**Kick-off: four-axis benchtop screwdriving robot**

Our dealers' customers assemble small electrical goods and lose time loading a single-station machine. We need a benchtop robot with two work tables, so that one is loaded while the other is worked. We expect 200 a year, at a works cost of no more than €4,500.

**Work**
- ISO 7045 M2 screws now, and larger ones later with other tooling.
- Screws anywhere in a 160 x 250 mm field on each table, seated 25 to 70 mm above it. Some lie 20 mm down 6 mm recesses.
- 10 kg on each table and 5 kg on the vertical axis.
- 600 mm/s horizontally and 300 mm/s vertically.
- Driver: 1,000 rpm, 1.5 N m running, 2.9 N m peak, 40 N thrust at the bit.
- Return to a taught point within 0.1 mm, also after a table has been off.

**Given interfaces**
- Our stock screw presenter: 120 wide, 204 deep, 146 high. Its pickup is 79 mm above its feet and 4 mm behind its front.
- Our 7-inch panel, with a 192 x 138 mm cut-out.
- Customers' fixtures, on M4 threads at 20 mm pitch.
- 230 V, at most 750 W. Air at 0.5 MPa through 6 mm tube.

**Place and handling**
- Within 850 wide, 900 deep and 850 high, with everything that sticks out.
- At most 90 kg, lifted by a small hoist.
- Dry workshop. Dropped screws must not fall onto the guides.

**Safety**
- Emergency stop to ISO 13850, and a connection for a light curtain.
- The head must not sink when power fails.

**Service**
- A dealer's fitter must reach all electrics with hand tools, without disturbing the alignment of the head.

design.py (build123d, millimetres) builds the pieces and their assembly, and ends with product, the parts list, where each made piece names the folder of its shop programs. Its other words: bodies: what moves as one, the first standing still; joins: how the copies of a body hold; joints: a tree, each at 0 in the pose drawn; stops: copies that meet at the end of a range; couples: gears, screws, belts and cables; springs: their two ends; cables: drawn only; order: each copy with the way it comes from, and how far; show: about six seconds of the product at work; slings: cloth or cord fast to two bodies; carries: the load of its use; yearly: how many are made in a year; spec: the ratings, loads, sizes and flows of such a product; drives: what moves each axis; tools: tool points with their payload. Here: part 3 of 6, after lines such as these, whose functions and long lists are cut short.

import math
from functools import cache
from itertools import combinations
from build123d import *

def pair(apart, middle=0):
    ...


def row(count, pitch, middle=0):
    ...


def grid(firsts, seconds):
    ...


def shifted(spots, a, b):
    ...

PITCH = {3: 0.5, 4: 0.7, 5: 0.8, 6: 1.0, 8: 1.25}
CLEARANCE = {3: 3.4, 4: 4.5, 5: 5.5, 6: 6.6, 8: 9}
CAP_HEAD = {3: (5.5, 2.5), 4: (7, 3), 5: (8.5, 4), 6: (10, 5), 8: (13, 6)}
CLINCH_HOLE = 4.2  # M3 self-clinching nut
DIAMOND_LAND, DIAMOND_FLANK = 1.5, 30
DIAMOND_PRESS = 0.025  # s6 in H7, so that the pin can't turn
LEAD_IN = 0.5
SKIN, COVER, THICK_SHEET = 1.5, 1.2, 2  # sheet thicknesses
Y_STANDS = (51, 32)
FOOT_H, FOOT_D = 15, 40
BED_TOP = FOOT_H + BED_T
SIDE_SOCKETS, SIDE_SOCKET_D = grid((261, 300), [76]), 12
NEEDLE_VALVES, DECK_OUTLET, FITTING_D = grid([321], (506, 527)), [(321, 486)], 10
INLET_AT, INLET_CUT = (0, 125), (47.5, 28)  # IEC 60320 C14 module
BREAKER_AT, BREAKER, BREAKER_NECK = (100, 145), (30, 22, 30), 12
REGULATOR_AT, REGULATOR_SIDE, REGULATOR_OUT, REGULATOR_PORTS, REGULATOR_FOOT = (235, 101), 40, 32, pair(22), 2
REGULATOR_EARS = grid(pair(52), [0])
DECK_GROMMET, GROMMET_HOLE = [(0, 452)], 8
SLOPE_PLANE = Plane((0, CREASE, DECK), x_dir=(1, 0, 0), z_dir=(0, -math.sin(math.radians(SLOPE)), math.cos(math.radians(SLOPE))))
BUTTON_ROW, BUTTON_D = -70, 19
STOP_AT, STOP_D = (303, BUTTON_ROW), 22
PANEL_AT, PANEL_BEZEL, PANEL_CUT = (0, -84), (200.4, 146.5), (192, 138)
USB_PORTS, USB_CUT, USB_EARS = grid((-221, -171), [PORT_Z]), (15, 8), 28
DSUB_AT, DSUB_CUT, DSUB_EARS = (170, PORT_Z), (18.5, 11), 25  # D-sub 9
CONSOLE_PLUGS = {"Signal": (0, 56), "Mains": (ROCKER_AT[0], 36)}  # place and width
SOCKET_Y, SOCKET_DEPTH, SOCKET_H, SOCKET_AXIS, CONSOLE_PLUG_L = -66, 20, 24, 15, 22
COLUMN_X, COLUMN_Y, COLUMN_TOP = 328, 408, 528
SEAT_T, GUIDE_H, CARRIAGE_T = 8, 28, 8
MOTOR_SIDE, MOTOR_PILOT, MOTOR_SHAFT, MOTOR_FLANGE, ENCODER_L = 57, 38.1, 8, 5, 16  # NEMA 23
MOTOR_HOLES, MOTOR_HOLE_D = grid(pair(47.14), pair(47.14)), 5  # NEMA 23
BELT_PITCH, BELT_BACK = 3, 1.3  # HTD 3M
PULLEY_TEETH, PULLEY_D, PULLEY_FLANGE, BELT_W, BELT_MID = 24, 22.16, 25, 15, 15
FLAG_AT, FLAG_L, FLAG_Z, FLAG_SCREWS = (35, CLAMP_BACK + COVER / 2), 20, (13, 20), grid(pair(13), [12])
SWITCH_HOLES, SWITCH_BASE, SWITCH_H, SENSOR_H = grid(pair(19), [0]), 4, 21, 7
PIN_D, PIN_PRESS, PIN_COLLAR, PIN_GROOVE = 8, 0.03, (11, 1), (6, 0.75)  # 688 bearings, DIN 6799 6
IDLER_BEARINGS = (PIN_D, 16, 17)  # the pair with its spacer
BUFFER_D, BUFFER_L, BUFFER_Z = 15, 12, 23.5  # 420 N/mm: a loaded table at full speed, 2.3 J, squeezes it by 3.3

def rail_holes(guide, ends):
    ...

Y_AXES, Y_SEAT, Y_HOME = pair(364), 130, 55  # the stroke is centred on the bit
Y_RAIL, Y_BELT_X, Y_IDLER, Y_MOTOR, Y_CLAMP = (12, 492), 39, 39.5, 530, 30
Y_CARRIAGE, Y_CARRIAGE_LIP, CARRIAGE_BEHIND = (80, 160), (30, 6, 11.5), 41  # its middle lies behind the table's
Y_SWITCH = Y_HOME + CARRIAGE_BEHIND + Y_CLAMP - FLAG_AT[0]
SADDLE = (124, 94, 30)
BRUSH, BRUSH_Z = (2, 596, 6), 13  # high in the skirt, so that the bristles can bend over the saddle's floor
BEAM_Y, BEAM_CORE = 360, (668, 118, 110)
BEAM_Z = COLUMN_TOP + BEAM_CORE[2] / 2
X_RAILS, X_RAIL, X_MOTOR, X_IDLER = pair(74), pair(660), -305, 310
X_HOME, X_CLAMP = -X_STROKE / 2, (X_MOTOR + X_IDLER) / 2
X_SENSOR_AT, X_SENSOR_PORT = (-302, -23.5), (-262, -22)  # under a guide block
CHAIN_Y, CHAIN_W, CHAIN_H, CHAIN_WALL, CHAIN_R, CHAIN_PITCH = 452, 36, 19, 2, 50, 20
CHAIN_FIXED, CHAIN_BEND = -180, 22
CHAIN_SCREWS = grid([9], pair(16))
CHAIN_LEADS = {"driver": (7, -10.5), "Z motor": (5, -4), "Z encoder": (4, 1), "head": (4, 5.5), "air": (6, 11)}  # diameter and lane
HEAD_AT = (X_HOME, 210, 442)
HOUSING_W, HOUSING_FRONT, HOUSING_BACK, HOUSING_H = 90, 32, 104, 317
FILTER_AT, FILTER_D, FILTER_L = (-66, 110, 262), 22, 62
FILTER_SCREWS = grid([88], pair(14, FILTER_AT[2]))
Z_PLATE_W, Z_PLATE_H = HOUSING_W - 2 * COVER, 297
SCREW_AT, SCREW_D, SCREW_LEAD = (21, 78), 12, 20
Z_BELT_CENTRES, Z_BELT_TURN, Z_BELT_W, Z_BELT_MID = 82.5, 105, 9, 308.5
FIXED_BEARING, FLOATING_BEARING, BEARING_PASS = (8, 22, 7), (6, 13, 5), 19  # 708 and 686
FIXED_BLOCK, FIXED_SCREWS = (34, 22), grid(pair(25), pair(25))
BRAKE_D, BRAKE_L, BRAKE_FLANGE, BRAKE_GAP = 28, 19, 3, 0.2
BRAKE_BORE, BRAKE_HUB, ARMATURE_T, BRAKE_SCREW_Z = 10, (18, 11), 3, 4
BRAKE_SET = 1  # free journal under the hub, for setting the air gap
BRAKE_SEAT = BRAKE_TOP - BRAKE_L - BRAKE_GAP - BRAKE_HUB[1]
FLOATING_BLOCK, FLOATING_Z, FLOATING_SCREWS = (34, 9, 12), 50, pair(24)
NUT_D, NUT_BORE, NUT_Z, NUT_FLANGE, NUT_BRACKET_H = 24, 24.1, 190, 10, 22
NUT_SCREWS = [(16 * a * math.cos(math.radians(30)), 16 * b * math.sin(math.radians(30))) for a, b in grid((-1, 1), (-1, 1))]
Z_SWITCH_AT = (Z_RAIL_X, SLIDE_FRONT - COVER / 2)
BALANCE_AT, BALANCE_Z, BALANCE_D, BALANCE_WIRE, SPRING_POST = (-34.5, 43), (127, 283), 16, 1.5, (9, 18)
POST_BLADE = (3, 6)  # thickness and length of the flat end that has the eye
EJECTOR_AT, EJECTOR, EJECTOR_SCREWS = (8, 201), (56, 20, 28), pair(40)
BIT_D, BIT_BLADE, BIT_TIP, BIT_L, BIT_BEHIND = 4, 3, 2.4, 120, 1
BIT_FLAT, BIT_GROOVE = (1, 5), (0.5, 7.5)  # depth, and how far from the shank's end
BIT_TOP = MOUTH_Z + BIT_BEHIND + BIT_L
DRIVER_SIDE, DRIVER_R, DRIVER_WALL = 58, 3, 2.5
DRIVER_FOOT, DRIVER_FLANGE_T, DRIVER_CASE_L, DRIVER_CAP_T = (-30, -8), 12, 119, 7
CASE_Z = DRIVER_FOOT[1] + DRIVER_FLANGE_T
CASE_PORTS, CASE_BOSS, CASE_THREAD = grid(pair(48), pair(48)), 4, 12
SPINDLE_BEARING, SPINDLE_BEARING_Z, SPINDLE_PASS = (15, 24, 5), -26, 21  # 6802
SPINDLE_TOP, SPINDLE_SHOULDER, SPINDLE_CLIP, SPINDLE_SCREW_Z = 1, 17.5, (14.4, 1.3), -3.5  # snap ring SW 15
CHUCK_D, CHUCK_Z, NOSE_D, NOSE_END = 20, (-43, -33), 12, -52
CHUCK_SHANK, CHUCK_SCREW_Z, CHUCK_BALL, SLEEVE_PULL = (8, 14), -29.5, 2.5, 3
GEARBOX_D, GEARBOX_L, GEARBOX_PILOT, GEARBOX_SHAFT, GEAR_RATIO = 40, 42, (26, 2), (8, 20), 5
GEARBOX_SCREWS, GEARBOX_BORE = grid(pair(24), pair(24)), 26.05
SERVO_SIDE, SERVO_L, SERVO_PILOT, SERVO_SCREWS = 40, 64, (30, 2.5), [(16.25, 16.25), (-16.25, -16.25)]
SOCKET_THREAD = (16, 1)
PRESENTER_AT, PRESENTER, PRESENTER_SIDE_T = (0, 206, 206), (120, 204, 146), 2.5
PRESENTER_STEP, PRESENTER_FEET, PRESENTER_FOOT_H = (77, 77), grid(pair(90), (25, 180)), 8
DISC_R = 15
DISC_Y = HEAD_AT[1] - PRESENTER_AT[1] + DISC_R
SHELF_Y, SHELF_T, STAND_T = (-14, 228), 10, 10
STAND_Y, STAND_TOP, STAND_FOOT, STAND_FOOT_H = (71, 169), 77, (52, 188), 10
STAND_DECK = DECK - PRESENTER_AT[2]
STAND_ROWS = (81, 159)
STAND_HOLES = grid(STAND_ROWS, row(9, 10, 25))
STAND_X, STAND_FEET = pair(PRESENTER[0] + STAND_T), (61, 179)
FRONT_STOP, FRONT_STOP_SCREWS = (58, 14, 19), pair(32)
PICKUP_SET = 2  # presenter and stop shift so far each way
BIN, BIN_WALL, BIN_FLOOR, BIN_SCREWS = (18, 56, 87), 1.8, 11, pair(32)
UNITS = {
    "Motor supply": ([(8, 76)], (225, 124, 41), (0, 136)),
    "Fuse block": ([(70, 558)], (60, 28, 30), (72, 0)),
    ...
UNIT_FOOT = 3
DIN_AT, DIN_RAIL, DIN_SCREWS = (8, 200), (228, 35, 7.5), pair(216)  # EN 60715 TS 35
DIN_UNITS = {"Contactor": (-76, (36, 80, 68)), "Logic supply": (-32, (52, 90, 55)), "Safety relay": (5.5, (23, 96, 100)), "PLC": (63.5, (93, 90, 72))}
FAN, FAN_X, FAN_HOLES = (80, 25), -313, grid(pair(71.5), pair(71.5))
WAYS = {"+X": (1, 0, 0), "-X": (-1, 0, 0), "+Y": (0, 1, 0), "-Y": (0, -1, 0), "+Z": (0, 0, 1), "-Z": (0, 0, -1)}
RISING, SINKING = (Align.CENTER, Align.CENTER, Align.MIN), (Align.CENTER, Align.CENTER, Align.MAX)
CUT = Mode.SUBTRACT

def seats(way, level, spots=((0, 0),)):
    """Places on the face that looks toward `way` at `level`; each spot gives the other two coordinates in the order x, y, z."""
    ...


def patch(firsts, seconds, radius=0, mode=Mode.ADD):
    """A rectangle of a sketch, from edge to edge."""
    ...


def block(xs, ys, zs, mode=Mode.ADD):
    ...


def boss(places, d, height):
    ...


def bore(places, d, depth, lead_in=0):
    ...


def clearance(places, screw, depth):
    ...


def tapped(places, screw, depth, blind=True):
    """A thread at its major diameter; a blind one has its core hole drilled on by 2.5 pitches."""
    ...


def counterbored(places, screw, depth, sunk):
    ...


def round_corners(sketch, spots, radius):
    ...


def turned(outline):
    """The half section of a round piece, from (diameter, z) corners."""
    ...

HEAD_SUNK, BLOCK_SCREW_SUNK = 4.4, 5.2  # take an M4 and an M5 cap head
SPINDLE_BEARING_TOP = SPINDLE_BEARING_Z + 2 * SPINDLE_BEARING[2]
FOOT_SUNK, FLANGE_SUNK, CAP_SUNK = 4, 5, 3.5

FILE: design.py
def make_driver_flange():
    """Carries the gearbox; its spigot holds the bearings down against the bit's thrust."""
    under = DRIVER_FOOT[1]
    with BuildPart() as flange:
        with BuildSketch(Plane.XY.offset(under)):
            RectangleRounded(DRIVER_SIDE, DRIVER_SIDE, DRIVER_R)
        extrude(amount=DRIVER_FLANGE_T)
        boss(seats("-Z", under), SPINDLE_BEARING[1] - 0.1, under - SPINDLE_BEARING_TOP)
        bore(seats("+Z", CASE_Z), GEARBOX_BORE, GEARBOX_PILOT[1] + 0.5, LEAD_IN)
        bore(seats("+Z", CASE_Z), SPINDLE_PASS, CASE_Z - SPINDLE_BEARING_TOP)
        clearance(seats("-Z", under, CASE_PORTS), 3, DRIVER_FLANGE_T)
        counterbored(seats("-Z", under, GEARBOX_SCREWS), 4, DRIVER_FLANGE_T, FLANGE_SUNK)
        bore(seats("+Y", DRIVER_SIDE / 2, [(0, SPINDLE_SCREW_Z)]), 4.5, DRIVER_SIDE / 2)
    return flange.part


def case_section():
    """An extrusion with a screw port in each corner."""
    inside = DRIVER_SIDE - 2 * DRIVER_WALL
    with BuildSketch() as section:
        RectangleRounded(DRIVER_SIDE, DRIVER_SIDE, DRIVER_R)
        Rectangle(inside, inside, mode=CUT)
        with Locations(*CASE_PORTS):
            RectangleRounded(2 * CASE_BOSS, 2 * CASE_BOSS, 2)
            Circle((3 - PITCH[3]) / 2, mode=CUT)
    return section.sketch


def make_driver_case():
    with BuildPart() as case:
        extrude(case_section(), DRIVER_CASE_L)
        tapped(seats("+Z", DRIVER_CASE_L, CASE_PORTS) + seats("-Z", 0, CASE_PORTS), 3, CASE_THREAD, blind=False)
    return case.part


def make_driver_cap():
    with BuildPart() as cap:
        with BuildSketch():
            RectangleRounded(DRIVER_SIDE, DRIVER_SIDE, DRIVER_R)
        extrude(amount=DRIVER_CAP_T)
        counterbored(seats("+Z", DRIVER_CAP_T, CASE_PORTS), 3, DRIVER_CAP_T, CAP_SUNK)
        bore(seats("+Z", DRIVER_CAP_T), SOCKET_THREAD[0], DRIVER_CAP_T)
    return cap.part


def make_spindle():
    """One bore takes the gearbox's shaft above and the chuck's shank below, each under a set screw."""
    d, (groove, width), end = SPINDLE_BEARING[0], SPINDLE_CLIP, CHUCK_Z[1]
    with BuildPart() as spindle:
        revolve(turned([(0, end), (SPINDLE_SHOULDER - 1, end), (SPINDLE_SHOULDER, end + LEAD_IN), (SPINDLE_SHOULDER, SPINDLE_BEARING_Z), (d, SPINDLE_BEARING_Z),
                        (d, SPINDLE_BEARING_TOP), (groove, SPINDLE_BEARING_TOP), (groove, SPINDLE_BEARING_TOP + width), (d, SPINDLE_BEARING_TOP + width),
                        (d, SPINDLE_TOP - LEAD_IN), (d - 1, SPINDLE_TOP), (0, SPINDLE_TOP)]), Axis.Z)
        bore(seats("+Z", SPINDLE_TOP), GEARBOX_SHAFT[0], SPINDLE_TOP - end)
        bore(seats("+Y", d / 2, [(0, SPINDLE_SCREW_Z)]), 4, d / 2)
        bore(seats("+X", SPINDLE_SHOULDER / 2, [(0, CHUCK_SCREW_Z)]), 4, SPINDLE_SHOULDER / 2)
    return spindle.part


# The presenter's stand


def make_stand_side():
    """Its rows of holes set the shelf's height."""
    with BuildPart() as side:
        with BuildSketch(Plane.YZ) as outline:
            patch(STAND_Y, (STAND_DECK, STAND_TOP))
            patch(STAND_FOOT, (STAND_DECK, STAND_DECK + STAND_FOOT_H))
            round_corners(outline, grid(STAND_Y, [STAND_DECK + STAND_FOOT_H]), 4.2)
        extrude(amount=STAND_T / 2, both=True)
        counterbored(seats("+X", STAND_T / 2, STAND_HOLES), 4, STAND_T, HEAD_SUNK)
        clearance(seats("-Z", STAND_DECK, grid([0], STAND_FEET)), 5, STAND_FOOT_H)
    return side.part


BIN_Y = SHELF_Y[0] + BIN[1] / 2 - 2
SHELF_SIDE_SCREWS, SHELF_BIN_SCREWS = grid(STAND_ROWS, [-SHELF_T / 2]), grid([BIN_Y + y for y in BIN_SCREWS], [-SHELF_T / 2])
FRONT_STOP_SPOTS = grid(FRONT_STOP_SCREWS, [-FRONT_STOP[1] / 2])


def make_shelf():
    """Its slots let the presenter's pickup be set on the bit's line of travel."""
    half = PRESENTER[0] / 2
    with BuildPart() as shelf:
        with BuildSketch():
            patch(pair(2 * half), SHELF_Y)
            with Locations(*PRESENTER_FEET, *FRONT_STOP_SPOTS):
                SlotCenterToCenter(2 * PICKUP_SET, CLEARANCE[4], rotation=90, mode=CUT)
        extrude(amount=-SHELF_T)
        tapped(seats("+X", half, SHELF_SIDE_SCREWS) + seats("-X", -half, SHELF_SIDE_SCREWS), 4, 12)
        tapped(seats("+X", half, SHELF_BIN_SCREWS) + seats("-X", -half, SHELF_BIN_SCREWS), 3, 8)
    return shelf.part


def make_front_stop():
    """Is set against the presenter, and keeps its place when it is taken off."""
    wide, deep, high = FRONT_STOP
    with BuildPart() as stop:
        block(pair(wide), (-deep, 0), (0, high))
        counterbored(seats("+Z", high, FRONT_STOP_SPOTS), 4, high, HEAD_SUNK)
    return stop.part


def make_reject_bin():
    """The nozzle drops a bad screw through its top."""
    wide, long, high = BIN
    with BuildPart() as cup:
        with BuildSketch():
            RectangleRounded(wide, long, 1)
        extrude(amount=high)
        with BuildSketch(Plane.XZ):
            half = wide / 2 - BIN_WALL
            Polygon((0, BIN_FLOOR), (half, BIN_FLOOR + half), (half, high - BIN_WALL), (-half, high - BIN_WALL), (-half, BIN_FLOOR + half), align=None)
        extrude(amount=long / 2 - BIN_WALL, both=True, mode=CUT)
        with BuildSketch(Plane.XY.offset(high)):
            SlotOverall(28, 11, rotation=90)
        extrude(amount=-BIN_WALL, mode=CUT)
        bore(seats("+X", wide / 2, grid(BIN_SCREWS, [SHELF_T / 2])), 3.6, wide)
    return cup.part


# Bought pieces, modelled to their catalogue sizes


def hexagon(flats, low, high, mode=Mode.ADD):
    with BuildSketch(Plane.XY.offset(low)) as section:
        RegularPolygon(flats / 2, 6, major_radius=False)
    extrude(section.sketch, high - low, mode=mode)


@cache
def make_screw(standard):
    """ISO 4762 cap, ISO 7380 button, ISO 7045 pan, ISO 10642 countersunk or ISO 4026 set screw."""
    kind, size = standard.split(" M")
    d, length = (int(n) for n in size.split("x"))
    tip = [(0, -length), (d - 0.24 * d, -length), (d, 0.12 * d - length)]
    head, key = CAP_HEAD[d]
    with BuildPart() as screw:
        if kind == "ISO4762":
            revolve(turned(tip + [(d, 0), (head, 0), (head, 0.9 * d), (head - 0.16 * d, d), (0, d)]), Axis.Z)
            hexagon(key, 0.45 * d, d, CUT)
        elif kind == "ISO10642":
            revolve(turned(tip + [(d, -0.62 * d), (2.24 * d, 0), (0, 0)]), Axis.Z)
            hexagon(round(0.62 * d * 2) / 2, -0.44 * d, 0, CUT)
        elif kind == "ISO4026":
            revolve(turned(tip + [(d, 0), (0, 0)]), Axis.Z)
            hexagon(d / 2, -0.48 * d, 0, CUT)
        else:
            head, rim, high = {"ISO7380": {3: (5.7, 0.25, 1.65), 4: (7.6, 0.33, 2.2)}, "ISO7045": {3: (5.6, 1, 2.4), 4: (8, 1.3, 3.1)}}[kind][d]
            revolve(turned(tip + [(d, 0), (head, 0), (head, rim), (0.85 * head, (rim + high) / 2), (0.55 * head, high), (0, high)]), Axis.Z)
            if kind == "ISO7380":
                hexagon(round(0.62 * d * 2) / 2, 0.4 * high, high, CUT)
            else:
                block(pair(d), pair(0.22 * d), (0.45 * high, high), CUT)
                block(pair(0.22 * d), pair(d), (0.45 * high, high), CUT)
    return screw.part


def make_nut(d, flats, high):
    with BuildPart() as nut:
        hexagon(flats, 0, high)
        bore(seats("+Z", high), d, high)
    return nut.part


def make_ring(inside, outside, high):
    """A spacer, a circlip or one ring of a bearing."""
    with BuildPart() as ring:
        Cylinder(outside / 2, high, align=RISING)
        bore(seats("+Z", high), inside, high)
    return ring.part


def make_inner_ring(bearing):
    d, outside, wide = bearing
    return make_ring(d, d + 0.32 * (outside - d), wide)


def make_outer_ring(bearing):
    d, outside, wide = bearing
    with BuildPart() as ring:
        add(make_ring(d + 0.32 * (outside - d) + 0.1, outside, wide))
        for face in seats("+Z", wide) + seats("-Z", 0):
            bore([face], outside - 0.32 * (outside - d), 0.3)
    return ring.part


def make_dowel(d, length):
    with BuildPart() as dowel:
        Cylinder(d / 2, length, align=RISING)
        chamfer(dowel.edges().filter_by(GeomType.CIRCLE), d / 10)
    return dowel.part


def make_diamond_pin(shank, head):
    """Clocks a piece about a round dowel: its head bears on two lands along x, and is relieved along y, toward the dowel."""
    slope = math.tan(math.radians(DIAMOND_FLANK))
    waist = (DIAMOND_LAND + slope * math.sqrt(head[0] ** 2 - DIAMOND_LAND ** 2)) / 2
    with BuildPart() as pin:
        boss(seats("+Z", shank[1]), *head)
        chamfer(pin.edges().sort_by(Axis.Z)[-1], LEAD_IN)
        with BuildSketch(Plane.XY.offset(shank[1])):
            Polygon((waist / slope, 0), (0, waist), (-waist / slope, 0), (0, -waist))
        extrude(amount=head[1], mode=Mode.INTERSECT)
        boss(seats("+Z", 0), shank[0] + DIAMOND_PRESS, shank[1])
        chamfer(pin.edges().sort_by(Axis.Z)[0], LEAD_IN)
    return pin.part


def make_e_clip():
    with BuildPart() as clip:
        add(make_ring(PIN_GROOVE[0], 12, 0.7))
        block((0, 12), pair(5.3), (0, 0.7), CUT)
    return clip.part


def make_circlip():
    with BuildPart() as clip:
        add(make_ring(SPINDLE_CLIP[0], 17.9, 1.2))
        block((0, 12), pair(1.5), (0, 1.2), CUT)
    return clip.part


def make_grommet(wall):
    with BuildPart() as grommet:
        revolve(turned([(4.2, 1.5), (11, 1.5), (11, 0), (GROMMET_HOLE, 0), (GROMMET_HOLE, -wall), (9.5, -wall), (8, -wall - 1.5), (4.2, -wall - 1.5)]), Axis.Z)
    return grommet.part


def make_edge_strip(window, radius):
    """Lines a window in a cover; z = 0 is the sheet's outside."""
    wide, high = window
    with BuildPart() as strip:
        for out, zs in ((2, (0, 1)), (0, (-COVER, 0)), (1, (-COVER - 1, -COVER))):
            with BuildSketch(Plane.XY.offset(zs[0])):
                RectangleRounded(wide + 2 * out, high + 2 * out, radius + out)
                RectangleRounded(wide - 2, high - 2, radius - 1, mode=CUT)
            extrude(amount=zs[1] - zs[0])
    return strip.part


def make_strip_brush():
    """The brush's holder; its bristles, which reach the deck and bend over the saddle, are left off"""
    wide, long, high = BRUSH
    with BuildPart() as brush:
        block(pair(wide), pair(long), (0, high))
    return brush.part


def make_clinch_nut():
    with BuildPart() as nut:
        revolve(turned([(3, -0.9), (CLINCH_HOLE, -0.9), (CLINCH_HOLE, 0), (6.3, 0), (6.3, 1.5), (3, 1.5)]), Axis.Z)
    return nut.part


def make_foot():
    with BuildPart() as foot:
        revolve(turned([(0, 0), (FOOT_D - 6, 0), (FOOT_D, FOOT_H), (8, FOOT_H), (8, FOOT_H + 10), (0, FOOT_H + 10)]), Axis.Z)
    return foot.part


def make_buffer():
    with BuildPart() as buffer:
        revolve(turned([(0, -8), (4, -8), (4, 0), (BUFFER_D, 0), (BUFFER_D, BUFFER_L - 1), (BUFFER_D - 2, BUFFER_L), (0, BUFFER_L)]), Axis.Z)
    return buffer.part


def make_rail(guide, ends):
    (wide, high), screw = guide["rail"], guide["screw"]
    with BuildPart() as rail:
        block(pair(ends[1] - ends[0]), pair(wide), (0, high))
        for side in (-1, 1):
            block(pair(ends[1] - ends[0]), (side * 0.44 * wide, side * wide), (0.55 * high, 0.8 * high), CUT)
        holes = seats("+Z", high, grid([x - sum(ends) / 2 for x in rail_holes(guide, ends)], [0]))
        clearance(holes, screw, high)
        bore(holes, CAP_HEAD[screw][0] + 0.6, high - guide["seat"])
    return rail.part


def make_guide_block(guide):
    (wide, high), (long, across, under, top) = guide["rail"], guide["block"]
    with BuildPart() as runner:
        block(pair(0.68 * long), pair(across), (under, top))
        block(pair(long), pair(across - 1), (under, top - 0.5))
        block(pair(long), pair(wide + 0.06), (0, high + 0.03), CUT)
        for side in (-1, 1):
            block(pair(long), (side * (0.44 * wide + 0.03), side * (wide / 2 + 0.03)), (0.55 * high + 0.03, 0.8 * high - 0.03))
        bore(seats("+Z", top, guide["holes"]), *guide["tap"])
    return runner.part


def make_stepper(length):
    """NEMA 23 with its encoder; the flange's face is z = 0."""
    with BuildPart() as motor:
        with BuildSketch():
            RectangleRounded(MOTOR_SIDE, MOTOR_SIDE, 4)
        extrude(amount=-length - ENCODER_L)
        with BuildSketch(Plane.XY.offset(-MOTOR_FLANGE)):
            with Locations(*grid(pair(MOTOR_SIDE), pair(MOTOR_SIDE))):
                RectangleRounded(20, 20, 4.5)
        extrude(amount=-length - ENCODER_L, mode=CUT)
        boss(seats("+Z", 0), MOTOR_PILOT, 1.6)
        boss(seats("-X", -MOTOR_SIDE / 2, grid(pair(16), [-length - ENCODER_L / 2])), 10, 4)
        bore(seats("+Z", 0, MOTOR_HOLES), MOTOR_HOLE_D, MOTOR_FLANGE)
        bore(seats("+Z", 1.6), MOTOR_SHAFT + 0.06, length + 8)
        bore(seats("+Z", -11), 27, length - 22)
    return motor.part


def make_stepper_rotor(length, shaft):
    with BuildPart() as rotor:
        revolve(turned([(0, -length - 6), (MOTOR_SHAFT, -length - 6), (MOTOR_SHAFT, 11.1 - length), (26.5, 11.1 - length), (26.5, -11.1), (MOTOR_SHAFT, -11.1), (MOTOR_SHAFT, shaft), (0, shaft)]), Axis.Z)
        block(pair(MOTOR_SHAFT), (MOTOR_SHAFT / 2 - 0.5, MOTOR_SHAFT), (4, shaft), CUT)
    return rotor.part


def make_pulley(teeth, d, flange, belt, shaft, screw=0):
    """HTD 3M with two flanges, and a set screw between its teeth if it drives; z = 0 is the belt's middle."""
    half = belt / 2 + 0.5
    with BuildPart() as pulley:
        with BuildSketch():
            Circle(d / 2)
            with PolarLocations(d / 2 - 0.3, teeth):
                Circle(0.9, mode=CUT)
        extrude(amount=half, both=True)
        boss(seats("+Z", half) + seats("-Z", -half), flange, 1)
        bore(seats("+Z", half + 1), shaft, 2 * half + 2)
        if screw:
            bore(seats("+Y", d / 2), screw, d / 2)
    return pulley.part


def make_idler_pulley():
    """Sold with its two bearings; their outer rings are drawn as part of it"""
    d, outside, wide = IDLER_BEARINGS
    with BuildPart() as idler:
        add(make_pulley(PULLEY_TEETH, PULLEY_D, PULLEY_FLANGE, BELT_W, d + 0.32 * (outside - d) + 0.1))
        bore(seats("+Z", wide / 2 + 0.5) + seats("-Z", -wide / 2 - 0.5), outside, 0.8)
    return idler.part


def make_belt(centres, d, wide):
    """The belt's back; its teeth are left off"""
    with BuildPart() as belt:
        with BuildSketch():
            with Locations((centres / 2, 0)):
                SlotCenterToCenter(centres, d + 2 * BELT_BACK)
                SlotCenterToCenter(centres, d, mode=CUT)
        extrude(amount=wide / 2, both=True)
    return belt.part


def make_home_switch():
    with BuildPart() as switch:
        block(pair(26), pair(13), (0, SWITCH_BASE))
        block(pair(7), pair(13), (0, SWITCH_H))
        block(pair(7), pair(5), (11, SWITCH_H), CUT)
        clearance(seats("+Z", SWITCH_BASE, SWITCH_HOLES), 3, SWITCH_BASE)
    return switch.part


def make_x_home_sensor():
    with BuildPart() as sensor:
        block(pair(26), pair(10), (0, SWITCH_BASE))
        block(pair(12), pair(10), (0, SENSOR_H))
        clearance(seats("+Z", SWITCH_BASE, SWITCH_HOLES), 3, SWITCH_BASE)
    return sensor.part


FIXED_SEAT = Z_PLATE_H - 2 * FIXED_BEARING[2]
FLOATING_TOP = FLOATING_Z + FLOATING_BLOCK[2]

SCREW_TOP = Z_BELT_MID + 6


def make_ball_screw():
    """12 x 20, with machined ends; its ball track is left off"""
    low, top = FLOATING_BEARING[0], Z_PLATE_H + 5
    with BuildPart() as screw:
        revolve(turned([(0, FLOATING_TOP - 7), (low, FLOATING_TOP - 7), (low, FLOATING_TOP), (8, FLOATING_TOP), (8, FLOATING_TOP + 2), (SCREW_D, FLOATING_TOP + 3),
                        (SCREW_D, BRAKE_SEAT - BRAKE_SET), (BRAKE_BORE, BRAKE_SEAT - BRAKE_SET), (BRAKE_BORE, FIXED_SEAT), (8, FIXED_SEAT), (8, top), (6, top), (6, SCREW_TOP), (0, SCREW_TOP)]), Axis.Z)
        block(pair(BRAKE_BORE), (BRAKE_BORE / 2 - 0.5, BRAKE_BORE), pair(6, BRAKE_SEAT + BRAKE_SCREW_Z), CUT)
        block(pair(6), (2.5, 4), (top + 1, SCREW_TOP), CUT)
    return screw.part


def make_ball_nut():
    with BuildPart() as nut:
        with BuildSketch():
            Circle(20)
            Rectangle(40, 30, mode=Mode.INTERSECT)
        extrude(amount=NUT_FLANGE)
        boss(seats("-Z", 0), NUT_D, 30)
        bore(seats("+Z", NUT_FLANGE), SCREW_D + 0.1, NUT_FLANGE + 30)
        clearance(seats("+Z", NUT_FLANGE, NUT_SCREWS), 4, NUT_FLANGE)
    return nut.part


def make_z_brake():
    """Its magnet holds the armature until its coil is fed; z = 0 is its flange's face."""
    with BuildPart() as field:
        with BuildSketch():
            RectangleRounded(FIXED_BLOCK[0], FIXED_BLOCK[0], 3)
        extrude(amount=-BRAKE_FLANGE)
        boss(seats("-Z", 0), BRAKE_D, BRAKE_L)
        boss(seats("+Z", 0), BEARING_PASS - 0.05, 2)
        bore(seats("+Z", 2), BRAKE_BORE + 1, BRAKE_L + 2)
        clearance(seats("+Z", 0, FIXED_SCREWS), 3, BRAKE_FLANGE)
    return field.part


def make_brake_armature():
    """Hub and armature, with the flat spring between them left off"""
    d, high = BRAKE_HUB
    with BuildPart() as armature:
        revolve(turned([(BRAKE_BORE, 0), (d, 0), (d, high - ARMATURE_T), (BRAKE_D, high - ARMATURE_T), (BRAKE_D, high), (BRAKE_BORE, high)]), Axis.Z)
        bore(seats("+Y", d / 2, [(0, BRAKE_SCREW_Z)]), 4, d / 2)
    return armature.part


def make_spring_post():
    """The spring's hook goes through its eye."""
    d, length = SPRING_POST
    thick, long = POST_BLADE
    with BuildPart() as anchor:
        revolve(turned([(0, -5), (4, -5), (4, 0), (d, 0), (d, length - 1), (d - 2, length), (0, length)]), Axis.Z)
        for side in (-1, 1):
            block((side * thick / 2, side * d), pair(2 * d), (length - long, length), CUT)
        bore(seats("+X", d / 2, [(0, length - 3)]), 2.5, d)
    return anchor.part


GEARBOX_TOP = CASE_Z + GEARBOX_L


def make_gearbox():
    """z = 0 is its output face."""
    with BuildPart() as gearbox:
        Cylinder(GEARBOX_D / 2, GEARBOX_L, align=RISING)
        block(pair(SERVO_SIDE), pair(SERVO_SIDE), (GEARBOX_L - 12, GEARBOX_L))
        boss(seats("-Z", 0), *GEARBOX_PILOT)
        bore(seats("-Z", -GEARBOX_PILOT[1]), GEARBOX_SHAFT[0] + 0.06, 14)
        bore(seats("-Z", 12), 30, 12)
        bore(seats("+Z", GEARBOX_L), 16.1, GEARBOX_L - 24)
        bore(seats("+Z", GEARBOX_L), SERVO_PILOT[0] + 0.04, SERVO_PILOT[1] + 0.5)
        bore(seats("-Z", 0, GEARBOX_SCREWS) + seats("+Z", GEARBOX_L, SERVO_SCREWS), 4, 8)
    return gearbox.part


def make_gearbox_output():
    d, length = GEARBOX_SHAFT
    with BuildPart() as carrier:
        revolve(turned([(0, -length), (d, -length), (d, 12.1), (29, 12.1), (29, 23.9), (0, 23.9)]), Axis.Z)
        block(pair(d), (d / 2 - 0.5, d), (-length, -4), CUT)
    return carrier.part


def make_gearbox_input():
    with BuildPart() as hub:
        revolve(turned([(0, 24.1), (16, 24.1), (16, GEARBOX_L - 3.5), (8, GEARBOX_L - 3.5), (8, GEARBOX_L - 15), (0, GEARBOX_L - 15)]), Axis.Z)
    return hub.part


def make_servo_motor():
    """z = 0 is its flange's face, which looks down."""
    with BuildPart() as motor:
        with BuildSketch():
            RectangleRounded(SERVO_SIDE, SERVO_SIDE, 2)
        extrude(amount=SERVO_L)
        with BuildSketch(Plane.XY.offset(MOTOR_FLANGE)):
            with Locations(*grid(pair(SERVO_SIDE), pair(SERVO_SIDE))):
                RectangleRounded(17, 17, 4)
        extrude(amount=SERVO_L, mode=CUT)
        clearance(seats("-Z", 0, SERVO_SCREWS), 4, MOTOR_FLANGE)
        boss(seats("-Z", 0), *SERVO_PILOT)
        bore(seats("-Z", -SERVO_PILOT[1]), 8.06, SERVO_L + SERVO_PILOT[1] - 8)
        bore(seats("-Z", 10), 19, 34)
    return motor.part


def make_servo_rotor():
    with BuildPart() as rotor:
        revolve(turned([(0, -14), (8, -14), (8, 10.1), (18.5, 10.1), (18.5, 43.9), (8, 43.9), (8, SERVO_L - 9), (0, SERVO_L - 9)]), Axis.Z)
    return rotor.part


def make_driver_socket():
    with BuildPart() as socket:
        revolve(turned([(0, -10), (16, -10), (16, 0), (19, 0), (19, 2), (22, 2), (23, 3), (23, 9), (21, 10), (0, 10)]), Axis.Z)
    return socket.part


PLUG_L = 70


def make_driver_plug():
    ribs = [corner for z in row(6, 4, 56) for corner in ((14, z - 1), (12.5, z - 1), (12.5, z), (14, z))]
    with BuildPart() as plug:
        revolve(turned([(0, 10), (17, 10), (19, 17), (19, 39), (17, 41), (14, 42), *ribs, (13.5, PLUG_L), (0, PLUG_L)]), Axis.Z)
        boss(seats("+X", 8, [(0, 22)]), 4.5, 3)  # the screw of its cable clamp
    return plug.part


BALL_AT = (BIT_GROOVE[0] - (BIT_D + CHUCK_BALL) / 2, 0, BIT_TOP - BIT_GROOVE[1])


def make_bit_chuck():
    """Its key drives the bit's flat; its ball drops into the bit's groove."""
    (shank, long), (low, high) = CHUCK_SHANK, CHUCK_Z
    with BuildPart() as chuck:
        revolve(turned([(0, NOSE_END), (NOSE_D - 1, NOSE_END), (NOSE_D, NOSE_END + LEAD_IN), (NOSE_D, low), (shank, low), (shank, high - 2), (shank + 1.9, high - 2), (shank + 1.9, high),
                        (shank, high), (shank, high + long - LEAD_IN), (shank - 1, high + long), (0, high + long)]), Axis.Z)
        block((shank / 2 - 0.5, shank), pair(shank), (high + 1, high + long), CUT)
        bore(seats("-Z", NOSE_END), BIT_D + 0.02, BIT_TOP - NOSE_END, LEAD_IN)
        block((BIT_D / 2 - BIT_FLAT[0] + 0.02, BIT_D / 2 + 0.5), pair(BIT_D), (BIT_TOP - BIT_FLAT[1] + 0.2, BIT_TOP))
        bore(seats("-X", -shank / 2, [BALL_AT[1:]]), CHUCK_BALL + 0.04, shank / 2)
    return chuck.part


def make_chuck_sleeve():
    """Pulled down against its spring, it frees the ball; the spring is left off"""
    (low, high), land, nose = CHUCK_Z, CHUCK_SHANK[0] + 0.04, NOSE_D + 0.04
    with BuildPart() as sleeve:
        revolve(turned([(nose, low), (CHUCK_D - 1, low), (CHUCK_D, low + LEAD_IN), (CHUCK_D, high - 1), (CHUCK_D - 1, high - LEAD_IN), (land + 2, high - LEAD_IN),
                        (land + 2, high - SLEEVE_PULL), (land, high - SLEEVE_PULL), (land, low + SLEEVE_PULL), (nose, low + SLEEVE_PULL)]), Axis.Z)
    return sleeve.part


def make_chuck_ball():
    with BuildPart() as ball:
        Sphere(CHUCK_BALL / 2)
    return ball.part


def make_bit():
    """PH0 on a 4 mm round shank with a flat and a groove; z = 0 is its upper end."""
    length = BIT_L
    with BuildPart() as bit:
        revolve(turned([(0, -length), (0.8, -length), (BIT_TIP, 1.6 - length), (BIT_TIP, 9.5 - length), (BIT_BLADE, 10 - length), (BIT_BLADE, -65),
                        (BIT_D, -63), (BIT_D, 0), (0, 0)]), Axis.Z)
        block((BIT_D / 2 - BIT_FLAT[0], BIT_D), pair(BIT_D), (-BIT_FLAT[1], 0), CUT)
        with Locations((0, 0, -BIT_GROOVE[1])):
            Torus(-BALL_AT[0], CHUCK_BALL / 2 + 0.02, mode=CUT)
        for a, b in grid((-1, 1), (-1, 1)):
            block((0.3 * a, 2 * a), (0.3 * b, 2 * b), (-length, 4 - length), CUT)
    return bit.part


def make_o_ring():
    with BuildPart() as ring:
        Torus(BIT_BLADE / 2 + 0.75, 0.75)
    return ring.part


def make_hose_fitting():
    with BuildPart() as fitting:
        revolve(turned([(2.5, -4), (5, -4), (5, 0), (8, 0), (8, 13), (4.1, 13), (4.1, 4), (2.5, 4)]), Axis.Z)
    return fitting.part


def make_filter():
    """In line, along z."""
    half = FILTER_L / 2
    with BuildPart() as cartridge:
        revolve(turned([(6.1, -half - 8), (11, -half - 8), (11, -half), (FILTER_D - 3, -half), (FILTER_D, 2 - half), (FILTER_D, 12 - half), (FILTER_D - 1.5, 12 - half),
                        (FILTER_D - 1.5, half - 14), (FILTER_D, half - 14), (FILTER_D, half - 2), (FILTER_D - 3, half), (11, half), (11, half + 8), (6.1, half + 8)]), Axis.Z)
    return cartridge.part


FILTER_CLIP_T = 1.5


def make_filter_clip():
    wall, y, z = -HOUSING_W / 2, FILTER_SCREWS[0][0], FILTER_AT[2]
    with BuildPart() as clip:
        block((FILTER_AT[0] - 3, wall), pair(14, y), pair(FILTER_D + 2 * FILTER_CLIP_T, z))
        block((FILTER_AT[0] - 3, wall - FILTER_CLIP_T), pair(14, y), pair(FILTER_D, z), CUT)
        clearance(seats("+X", wall, FILTER_SCREWS), 3, FILTER_CLIP_T)
    return clip.part


def make_ejector():
    """Hangs under z = 0."""
    wide, deep, high = EJECTOR
    with BuildPart() as ejector:
        block(pair(wide), pair(deep), (-high, 0))
        boss(seats("-Z", -high, grid(row(3, 18), [0])), 10, 4)
        bore(seats("+Z", 0, grid(EJECTOR_SCREWS, [0])), 3, 8)
    return ejector.part


def make_cable_chain():
    """Links with open cross bars, drawn as one band, and its harness with a plug at each end; the origin is the middle of its bend."""
    runs = {-CHAIN_R: CHAIN_FIXED - CHAIN_BEND, CHAIN_R: round(HEAD_AT[0]) - CHAIN_BEND}
    links = [Pos(x, z) for z, end in runs.items() for x in range(end + CHAIN_PITCH, 1, CHAIN_PITCH)] + [Rot(0, 0, a) * Pos(0, -CHAIN_R) for a in row(7, 22.5, 90)]

    def band(high):
        with BuildSketch(Plane.XZ) as side:
            Circle(CHAIN_R + high / 2)
            Circle(CHAIN_R - high / 2, mode=CUT)
            patch((-2 * CHAIN_R, 0), pair(4 * CHAIN_R), mode=CUT)
            for z, end in runs.items():
                patch((end, 0), pair(high, z))
        return side.sketch

    with BuildPart() as chain:
        extrude(band(CHAIN_H), CHAIN_W / 2, both=True)
        extrude(band(CHAIN_H - 2 * CHAIN_WALL), CHAIN_W / 2 - 3, both=True, mode=CUT)
        with BuildSketch(Plane.XZ):
            with Locations(*links):
                Rectangle(6, CHAIN_H + 2)
        extrude(amount=CHAIN_W / 2 - 3, both=True, mode=CUT)
        for side in (-1, 1):
            with BuildSketch(Plane.XZ.offset(side * CHAIN_W / 2)):
                with Locations(*links):
                    Circle(CHAIN_H / 2 - 0.5)
                    Circle(CHAIN_H / 2 - 1.3, mode=CUT)
                    Circle(2)
            extrude(amount=-side * 0.6, mode=CUT)
        for z, end in runs.items():
            block((end, end + CHAIN_PITCH), pair(CHAIN_W - 6), (z, z + CHAIN_H / 2), CUT)
            clearance(seats("-Z", z - CHAIN_H / 2, shifted(CHAIN_SCREWS, end, 0)), 3, CHAIN_WALL)
            block((end + CHAIN_PITCH, end + 1.6 * CHAIN_PITCH), pair(CHAIN_W - 6), pair(CHAIN_H - 2 * CHAIN_WALL - 1, z))
        with BuildLine(Plane.XZ) as way:
            (low, low_end), (high, high_end) = runs.items()
            Line((low_end + CHAIN_PITCH, low), (0, low))
            CenterArc((0, 0), CHAIN_R, -90, 180)
            Line((0, high), (high_end + CHAIN_PITCH, high))
        for d, lane in CHAIN_LEADS.values():
            with BuildSketch(Plane.YZ.offset(low_end + CHAIN_PITCH)):
                with Locations((lane, low)):
                    Circle(d / 2)
            sweep(path=way.wire())
    return chain.part


def make_button_body():
    with BuildPart() as body:
        revolve(turned([(0, -32), (14, -32), (14, -20), (BUTTON_D, -20), (BUTTON_D, 0), (23, 0), (23, 0.6), (20, 2), (16, 2), (16, -2), (0, -2)]), Axis.Z)
    return body.part


def make_button_cap():
    with BuildPart() as cap:
        revolve(turned([(0, -2), (15.5, -2), (15.5, 1.8), (14.5, 2.3), (0, 2.3)]), Axis.Z)
    return cap.part


def make_stop_body():
    with BuildPart() as body:
        revolve(turned([(0, -42), (20, -42), (20, -14), (STOP_D, -14), (STOP_D, 0), (30, 0), (30, 6), (27, 8), (18, 8), (18, 12), (0, 12)]), Axis.Z)
    return body.part


def make_stop_mushroom():
    with BuildPart() as mushroom:
        revolve(turned([(0, 12), (37, 12), (39, 13), (39, 18), (36, 20.5), (28, 22), (19, 22.5), (18, 21.7), (0, 21.7)]), Axis.Z)
    return mushroom.part


PANEL_PROUD, PANEL_GLASS, PANEL_DEPTH, PANEL_CLAMPS = 6, (154, 87), 28, pair(70)


def make_touch_panel():
    with BuildPart() as panel:
        with BuildSketch():
            RectangleRounded(*PANEL_BEZEL, 5)
        extrude(amount=PANEL_PROUD)
        fillet(panel.edges().group_by(Axis.Z)[-1], 2)
        block(pair(PANEL_CUT[0] - 1), pair(PANEL_CUT[1] - 1), (-PANEL_DEPTH, 0))
        for side, y in grid((-1, 1), PANEL_CLAMPS):
            block(pair(3, side * (PANEL_CUT[0] - 1) / 2), pair(10.2, y), (-18, -13.8), CUT)
        block(pair(PANEL_BEZEL[0] - 6), pair(108), (PANEL_PROUD - 0.4, PANEL_PROUD), CUT)
        block(pair(PANEL_GLASS[0]), pair(PANEL_GLASS[1]), (PANEL_PROUD - 2, PANEL_PROUD), CUT)
    return panel.part


def make_panel_glass():
    with BuildPart() as glass:
        block(pair(PANEL_GLASS[0]), pair(PANEL_GLASS[1]), (PANEL_PROUD - 2, PANEL_PROUD - 0.5))
    return glass.part


def make_panel_clamp():
    """Its barb catches in the panel's side; its screw bears on the back of the sheet."""
    with BuildPart() as clamp:
        block((0, 10), pair(16), (-20, -10))
        block((-0.6, 0), pair(10), (-18, -14))
        boss(seats("+Z", -26, [(5.5, 0)]), 5, 26 - SKIN)
    return clamp.part


def make_usb_socket():
    """Mounted from behind; z = 0 is the sheet's back."""
    with BuildPart() as socket:
        block(pair(USB_EARS + 8), pair(10), (-8, 0))
        block(pair(18), pair(10), (-28, 0))
        block(pair(14.4), pair(7.4), (0, SKIN + 0.5))
        block(pair(12.5), pair(5.2), (-7, SKIN + 0.5), CUT)
        block(pair(11), (0.3, 2), (-7, SKIN))
        bore(seats("+Z", 0, grid(pair(USB_EARS), [0])), 3, 6)
    return socket.part


def make_dsub_shell():
    with BuildPart() as shell:
        block(pair(31), pair(12.5), (-5, 0))
        block(pair(19), pair(10.5), (-14, 0))
        with BuildSketch() as outline:
            Trapezoid(17.6, 9, 80, rotation=180)
            fillet(outline.vertices(), 2)
        extrude(amount=6)
        block(pair(13.5), pair(6.5), (0, 6), CUT)
        bore(seats("+Z", 0, grid(pair(DSUB_EARS), [0])), 3, 5)
    return shell.part


def make_dsub_insert():
    with BuildPart() as insert:
        block(pair(13.5), pair(6.5), (0, 6.2))
        bore(seats("+Z", 6.2, grid(row(5, 2.77), [1.42]) + grid(row(4, 2.77), [-1.42])), 1, 4)
    return insert.part


def make_jack_screw():
    with BuildPart() as jack:
        hexagon(4.75, 0, 5)
        boss(seats("-Z", 0), 3, 6)
        bore(seats("+Z", 5), 2.5, 4)
    return jack.part


def make_rocker():
    """A springy wing at each end snaps behind the panel."""
    with BuildPart() as rocker:
        block(pair(21), pair(15), (0, 2))
        block(pair(19), pair(12.7), (-11, 0))
        for x, y in grid(pair(7), pair(7)):
            block(pair(0.8, x), pair(4.8, y), (-17.1, -11))
        block(pair(19), pair(6), (-10, 0), CUT)
        block(pair(15), pair(6), (-10, 0))
        with BuildSketch(Plane.XZ):
            Polygon((8.7, -10), (9.5, -10), (10.1, -SKIN - 0.1), (9.3, -SKIN - 0.1), align=None)
            mirror(about=Plane.YZ)
        extrude(amount=2.5, both=True)
        with BuildSketch(Plane.XZ):
            Polygon((-8.3, 2), (8.3, 2), (8.3, 5.1), (-8.3, 3), align=None)
        extrude(amount=5, both=True)
    return rocker.part


def make_console_socket(name):
    """Stands on the console's floor, and opens to the rear."""
    wide, back = CONSOLE_PLUGS[name][1], SOCKET_DEPTH / 2
    with BuildPart() as socket:
        block(pair(wide), pair(SOCKET_DEPTH), (0, SOCKET_H))
        block(pair(wide - 4), (0, back), pair(12, SOCKET_AXIS), CUT)
        bore(seats("-Z", 0, grid(pair(wide - 10), [0])), 3, 6)
    return socket.part


def make_console_plug(name):
    wide, back = CONSOLE_PLUGS[name][1], SOCKET_DEPTH / 2
    with BuildPart() as plug:
        block(pair(wide - 4.1), (0, back), pair(11.9, SOCKET_AXIS))
        block(pair(wide), (back, back + CONSOLE_PLUG_L), pair(2 * (SOCKET_H - SOCKET_AXIS), SOCKET_AXIS))
        block(pair(10), (back - 6, back + 12), (SOCKET_H, SOCKET_H + 2))
    return plug.part


def make_side_socket():
    with BuildPart() as socket:
        revolve(turned([(0, -12), (SIDE_SOCKET_D, -12), (SIDE_SOCKET_D, 0), (15, 0), (15, 2), (SIDE_SOCKET_D, 2), (SIDE_SOCKET_D, 8), (9.5, 8), (9.5, 1), (0, 1)]), Axis.Z)
    return socket.part


def make_needle_valve():
    """Its neck comes up through the deck; z = 0 is the deck's underside."""
    with BuildPart() as valve:
        revolve(turned([(0, 0), (FITTING_D, 0), (FITTING_D, 12), (7, 12), (7, 15), (9, 15), (9, 18), (4, 18), (4, 27), (7, 27), (7, 35), (0, 35)]), Axis.Z)
        block(pair(24), pair(14), (-18, 0))
    return valve.part


def make_bulkhead():
    with BuildPart() as fitting:
        hexagon(13, 0, 4)
        boss(seats("+Z", 4), 12, 4)
        boss(seats("-Z", 0), FITTING_D, 16)
        bore(seats("+Z", 8), 6.1, 24)
    return fitting.part


def make_mains_inlet():
    with BuildPart() as inlet:
        block(pair(52), pair(48), (0, 2))
        block(pair(INLET_CUT[0] - 0.5), pair(INLET_CUT[1] - 0.5), (-42, 0))
        block(pair(24.5, -8), pair(16.5), (-15, 2), CUT)
        clearance(seats("+Z", 2, grid([0], pair(40))), 3, 2)
    return inlet.part


def make_breaker():
    """Its neck passes through the rear panel, and its button resets it from outside; z = 0 is the sheet's back."""
    wide, high, deep = BREAKER
    with BuildPart() as breaker:
        block(pair(wide), pair(high), (-deep, 0))
        boss(seats("+Z", 0), BREAKER_NECK, 9)
        boss(seats("+Z", 9), 7, 5)
    return breaker.part


def make_air_regulator():
    """Knob above, bowl and drain below, gauge behind, inlet on the left and two outlets on the right; y = 0 is the rear panel."""
    half, axis = REGULATOR_SIDE / 2, [(0, REGULATOR_OUT)]
    with BuildPart() as regulator:
        block(pair(REGULATOR_SIDE + 24), (0, REGULATOR_FOOT), pair(24))
        block(pair(30), (0, REGULATOR_OUT), pair(24))
        block(pair(REGULATOR_SIDE), pair(REGULATOR_SIDE, REGULATOR_OUT), pair(REGULATOR_SIDE))
        boss(seats("+Z", half, axis), 28, 32)
        boss(seats("-Z", -half, axis), 34, 48)
        boss(seats("-Z", -half - 48, axis), 8, 10)
        boss(seats("+Y", REGULATOR_OUT + half), 26, 12)
        for way, side, heights in (("-X", -1, [0]), ("+X", 1, REGULATOR_PORTS)):
            boss(seats(way, side * half, grid([REGULATOR_OUT], heights)), 12, 6)
            bore(seats(way, side * (half + 6), grid([REGULATOR_OUT], heights)), 6.1, 12)
        clearance(seats("+Y", REGULATOR_FOOT, REGULATOR_EARS), 4, REGULATOR_FOOT)
    return regulator.part


FUSE_WAYS = row(6, 9)


def make_unit(name):
    """A case on two lugs, with its terminals on top."""
    _, (wide, deep, high), (a, b) = UNITS[name]
    with BuildPart() as unit:
        block(pair(wide), pair(deep), (0, high))
        block(pair(a + 12 if a else wide), pair(b + 12 if b else deep), (0, UNIT_FOOT))
        clearance(seats("+Z", UNIT_FOOT, [(side * a / 2, side * b / 2) for side in (-1, 1)]), 4, UNIT_FOOT)
        if "drive" in name:
            for y in row(3, 0.3 * deep):
                block(pair(8, 4), pair(0.26 * deep, y), (high, high + 8))
            for z in row(7, high / 8, high / 2):
                block((-wide / 2, 6 - wide / 2), pair(deep), pair(high / 14, z), CUT)
        elif name == "Motor supply":
            block(pair(wide - 20), (deep / 2 - 14, deep / 2), (high, high + 6))
            bore(seats("+Z", high, [(50, -10)]), 56, 3)
        elif name == "Fuse block":
            for x in FUSE_WAYS[:4] + FUSE_WAYS[5:]:
                block(pair(4, x), (0, deep / 2 - 2), (high, high + 8))
        else:
            boss(seats("+Z", high), 0.7 * wide, 14)
    return unit.part


def make_din_rail():
    long, wide, high = DIN_RAIL
    with BuildPart() as rail:
        with BuildSketch(Plane.YZ):
            patch(pair(27), (0, high))
            patch(pair(wide), (high - 1, high))
            patch(pair(25), (1, high), mode=CUT)
        extrude(amount=long / 2, both=True)
        clearance(seats("+Z", 1, grid(DIN_SCREWS, [0])), 4, 1)
    return rail.part


def make_din_unit(name):
    """Clips over the rail's lips; z = 0 is the rail's top."""
    wide, deep, high = DIN_UNITS[name][1]
    with BuildPart() as unit:
        block(pair(wide - 0.4), pair(deep), (-4, 0.7 * high))
        block(pair(wide - 0.4), pair(45), (0, high))
        block(pair(wide), pair(DIN_RAIL[1]), (-1, 0), CUT)
        block(pair(wide), pair(DIN_RAIL[1] - 1.4), (-4, 0), CUT)
        bore(seats("+Z", 0.7 * high, grid(row(int(wide / 7.5), 7), pair(deep - 14))), 4, 5)
    return unit.part


def make_fan():
    side, deep = FAN
    with BuildPart() as fan:
        with BuildSketch():
            RectangleRounded(side, side, 4)
            Circle(side / 2 - 2, mode=CUT)
            Circle(16)
        extrude(amount=-deep)
        with BuildSketch():
            with PolarLocations(27, 4, 45):
                Rectangle(26, 3)
        extrude(amount=-2)
        with Locations(*[Rot(0, 0, turn) * Pos(25, 0, -deep / 2 - 1) * Rot(40, 0, 0) for turn in row(7, 360 / 7)]):
            Box(22, 20, 1)
        bore(seats("+Z", 0, FAN_HOLES), 4, deep)
    return fan.part


def presenter_outline(proud, plane):
    (_, long, high), (step_y, step_z) = PRESENTER, PRESENTER_STEP
    corners = [(0, PRESENTER_FOOT_H), (long, PRESENTER_FOOT_H), (long, high + proud), (step_y, high + proud), (step_y, step_z + proud), (0, step_z + proud)]
    with BuildSketch(plane) as outline:
        Polygon(*corners, align=None)
        round_corners(outline, corners[2:4], 8)
        round_corners(outline, corners[5:], 4)
    return outline.sketch


PRESENTER_HALF = PRESENTER[0] / 2 - PRESENTER_SIDE_T
HOPPER, DISPLAY, ESCAPEMENT = (104, 172), ((14, 51), (89, 136)), (pair(40), (47, PRESENTER_STEP[1]))
RAIL_SETTERS, SIDE_SCREWS = grid(pair(29), [28]), [(89, 123), (184, 139), (190, 30)]


def sunk_heads(places, d, depth):
    """The heads of a bought unit's own screws: a groove round each, and its socket."""
    bore(places, d + 0.8, depth)
    with Locations(*places):
        Cylinder(d / 2, depth, align=SINKING)
    sockets(places, d / 2, depth)


def sockets(places, key, depth):
    for place in places:
        with BuildSketch(Plane(place)) as socket:
            RegularPolygon(key / 2, 6, major_radius=False)
        extrude(socket.sketch, -depth, mode=CUT)


def make_presenter():
    (_, _, high), (step_y, step_z) = PRESENTER, PRESENTER_STEP
    with BuildPart() as body:
        extrude(presenter_outline(0, Plane.YZ), PRESENTER_HALF, both=True)
        block(pair(2 * PRESENTER_HALF), HOPPER, (high - 2, high), CUT)
        block(pair(2 * PRESENTER_HALF - 8), (HOPPER[0] + 3, HOPPER[1] - 3), (step_z - 10, high), CUT)
        block(pair(8), (step_y, HOPPER[0] + 3), (step_z, step_z + 16), CUT)
        block(ESCAPEMENT[0], (0, 2), ESCAPEMENT[1], CUT)
        block(pair(5), (0, 8), (step_z - 18, step_z), CUT)
        boss(seats("-Z", PRESENTER_FOOT_H, PRESENTER_FEET), 14, PRESENTER_FOOT_H)
        bore(seats("-Z", 0, PRESENTER_FEET), 4, 8)
        bore(seats("+Z", step_z, [(0, DISC_Y)]), 6.06, 25)
        with BuildSketch(Plane.XZ):
            with Locations(*RAIL_SETTERS):
                SlotOverall(12, 8, rotation=90)
        extrude(amount=-1.5, mode=CUT)
        boss(seats("-Y", 1.5, RAIL_SETTERS), 5.5, 1.5)
        sockets(seats("-Y", 0, RAIL_SETTERS), 2.5, 1.5)
        boss(seats("+Z", high, [(40, 190)]), 12, 4)
        boss(seats("+Z", high, [(-43, 189)]), 6, 2)
    return body.part


def make_presenter_side():
    with BuildPart() as side:
        extrude(presenter_outline(0.6, Plane.YZ), PRESENTER_SIDE_T / 2, both=True)
        sunk_heads(seats("+X", PRESENTER_SIDE_T / 2, SIDE_SCREWS) + seats("-X", -PRESENTER_SIDE_T / 2, SIDE_SCREWS), 5, 1)
        bore(seats("+X", PRESENTER_SIDE_T / 2, [(sum(HOPPER) / 2, PRESENTER[2])]), 12, PRESENTER_SIDE_T)  # a finger notch at the lid
    return side.part


def make_presenter_lid():
    high = PRESENTER[2]
    with BuildPart() as lid:
        block(pair(2 * PRESENTER_HALF), HOPPER, (high - 2, high))
        bore(seats("+Z", high, [(32, sum(HOPPER) / 2)]), 16, 2)
    return lid.part


def make_presenter_keypad():
    face, (xs, zs) = PRESENTER_STEP[0], DISPLAY
    with BuildPart() as keypad:
        block(xs, (face - 1, face), zs)
        block(pair(26, sum(xs) / 2), (face - 1, face), (115, 126), CUT)
        boss(seats("-Y", face - 1, grid(row(3, 9.5, sum(xs) / 2), [130.5])), 3, 0.6)
        boss(seats("-Y", face - 1, grid(pair(16, sum(xs) / 2), (99, 108))), 5, 0.6)
    return keypad.part


def make_presenter_display():
    with BuildPart() as display:
        block(pair(26, sum(DISPLAY[0]) / 2), (PRESENTER_STEP[0] - 0.8, PRESENTER_STEP[0]), (115, 126))
    return display.part


def make_presenter_front_plate():
    with BuildPart() as plate:
        with BuildSketch(Plane.XZ.offset(-2)) as outline:
            patch(pair(39), (47.5, PRESENTER_STEP[1]))
            round_corners(outline, grid(pair(39), [47.5]), 4)
            patch(pair(7), (59, PRESENTER_STEP[1]), mode=CUT)
        extrude(amount=2)
        sunk_heads(seats("-Y", 0, grid(pair(23), [53])), 5.5, 1.2)
    return plate.part


def make_presenter_rail():
    """The feed rail's end, with the gauge plate over it."""
    face, top = PRESENTER_STEP
    screws = [(-24, top + 15), (-15, top + 14), (-13, top + 7), (-7, top + 5)]
    with BuildPart() as rail:
        block(pair(7), (DISC_Y + DISC_R + 2.5, face), (top, top + 2))
        block(pair(2), (DISC_Y, face - 4), (top, top + 2), CUT)
        block((-14, -3), (face - 4, face), (top, top + 22))
        block((-29, -3), (face - 2, face), (top + 10, top + 20))
        block((2, 6), (face - 8, face), (top, top + 20))
        block(pair(1.5, 4), (face - 8, face), (top + 4, top + 16), CUT)
        boss(seats("-Y", face, screws), 6, 7)
        sockets(seats("-Y", face - 7, screws), 2.5, 2)
    return rail.part


def make_presenter_sensor():
    with BuildPart() as sensor:
        block(pair(8), pair(8), (0, 6))
    return sensor.part


def make_presenter_disc():
    with BuildPart() as disc:
        with BuildSketch(Plane.XY.offset(0.1)):
            Circle(DISC_R + 1.5)
            with PolarLocations(DISC_R + 1, 4):
                SlotOverall(4.2, 2.2, mode=CUT)
        extrude(amount=1.9)
        boss(seats("-Z", 0.1), 6, 25)
        boss(seats("+Z", 2), 6, 3)
    return disc.part


# Where the copies stand

HERE = Location()
BEAM, HEAD, STAND = Pos(0, BEAM_Y, BEAM_Z), Pos(*HEAD_AT), Pos(*PRESENTER_AT)
COLUMNS = [Pos(-COLUMN_X, COLUMN_Y, BED_TOP) * Rot(0, 0, 180), Pos(COLUMN_X, COLUMN_Y, BED_TOP)]
Y_FRAMES = [Pos(x, 0, Y_SEAT) for x in Y_AXES]
Y_SLIDES = [frame * Pos(0, Y_HOME + stands, 0) for frame, stands in zip(Y_FRAMES, Y_STANDS)]
Y_RUNNERS = [frame * Pos(0, CARRIAGE_BEHIND, 0) for frame in Y_SLIDES]
SADDLE_Z = GUIDE_H + CARRIAGE_T
TABLE_Z = SADDLE_Z + SADDLE[2]
CONSOLE = Location(SLOPE_PLANE)


def within(frames, places):
    return [frame * place for frame in frames for place in places]


def on_web(x, z=0, way=-1):
    """A frame on the beam's seat; its x points to the left, or with way 1 to the right."""
    return BEAM * Location(Plane((x, 0, z), x_dir=(way, 0, 0), z_dir=WAYS["-Y"]))


def on_beds(x, y, frames=Y_FRAMES):
    """A frame on each Y bed; its x points to the front."""
    return [frame * Pos(x, y, 0) * Rot(0, 0, -90) for frame in frames]


def upright(x, y, z):
    """A frame on a front face of the head; its x points up."""
    return HEAD * Location(Plane((x, y, z), x_dir=WAYS["+Z"], z_dir=WAYS["-Y"]))


def in_head(*seat):
    return within([HEAD], seats(*seat))


def in_beam(*seat):
    return within([BEAM], seats(*seat))


def lifted(frames, *heights):
    return within(frames, [Pos(0, 0, z) for z in heights])


def rail_seats(frames, guide, ends):
    return within(frames, seats("+Z", guide["seat"], grid([x - sum(ends) / 2 for x in rail_holes(guide, ends)], [0])))


# X first, then Y1 and Y2
DRIVE_ENDS = [on_web(X_MOTOR)] + on_beds(Y_BELT_X, Y_MOTOR)
IDLER_ENDS = [on_web(X_IDLER, way=1)] + on_beds(Y_BELT_X, Y_IDLER)
CLAMPS = [on_web(X_HOME + X_CLAMP)] + on_beds(Y_BELT_X, Y_CLAMP, Y_RUNNERS)
SWITCHES = [on_web(*X_SENSOR_AT)] + on_beds(Y_BELT_X + FLAG_AT[1], Y_SWITCH) + in_head("-Z", Z_PLATE_H, [Z_SWITCH_AT])
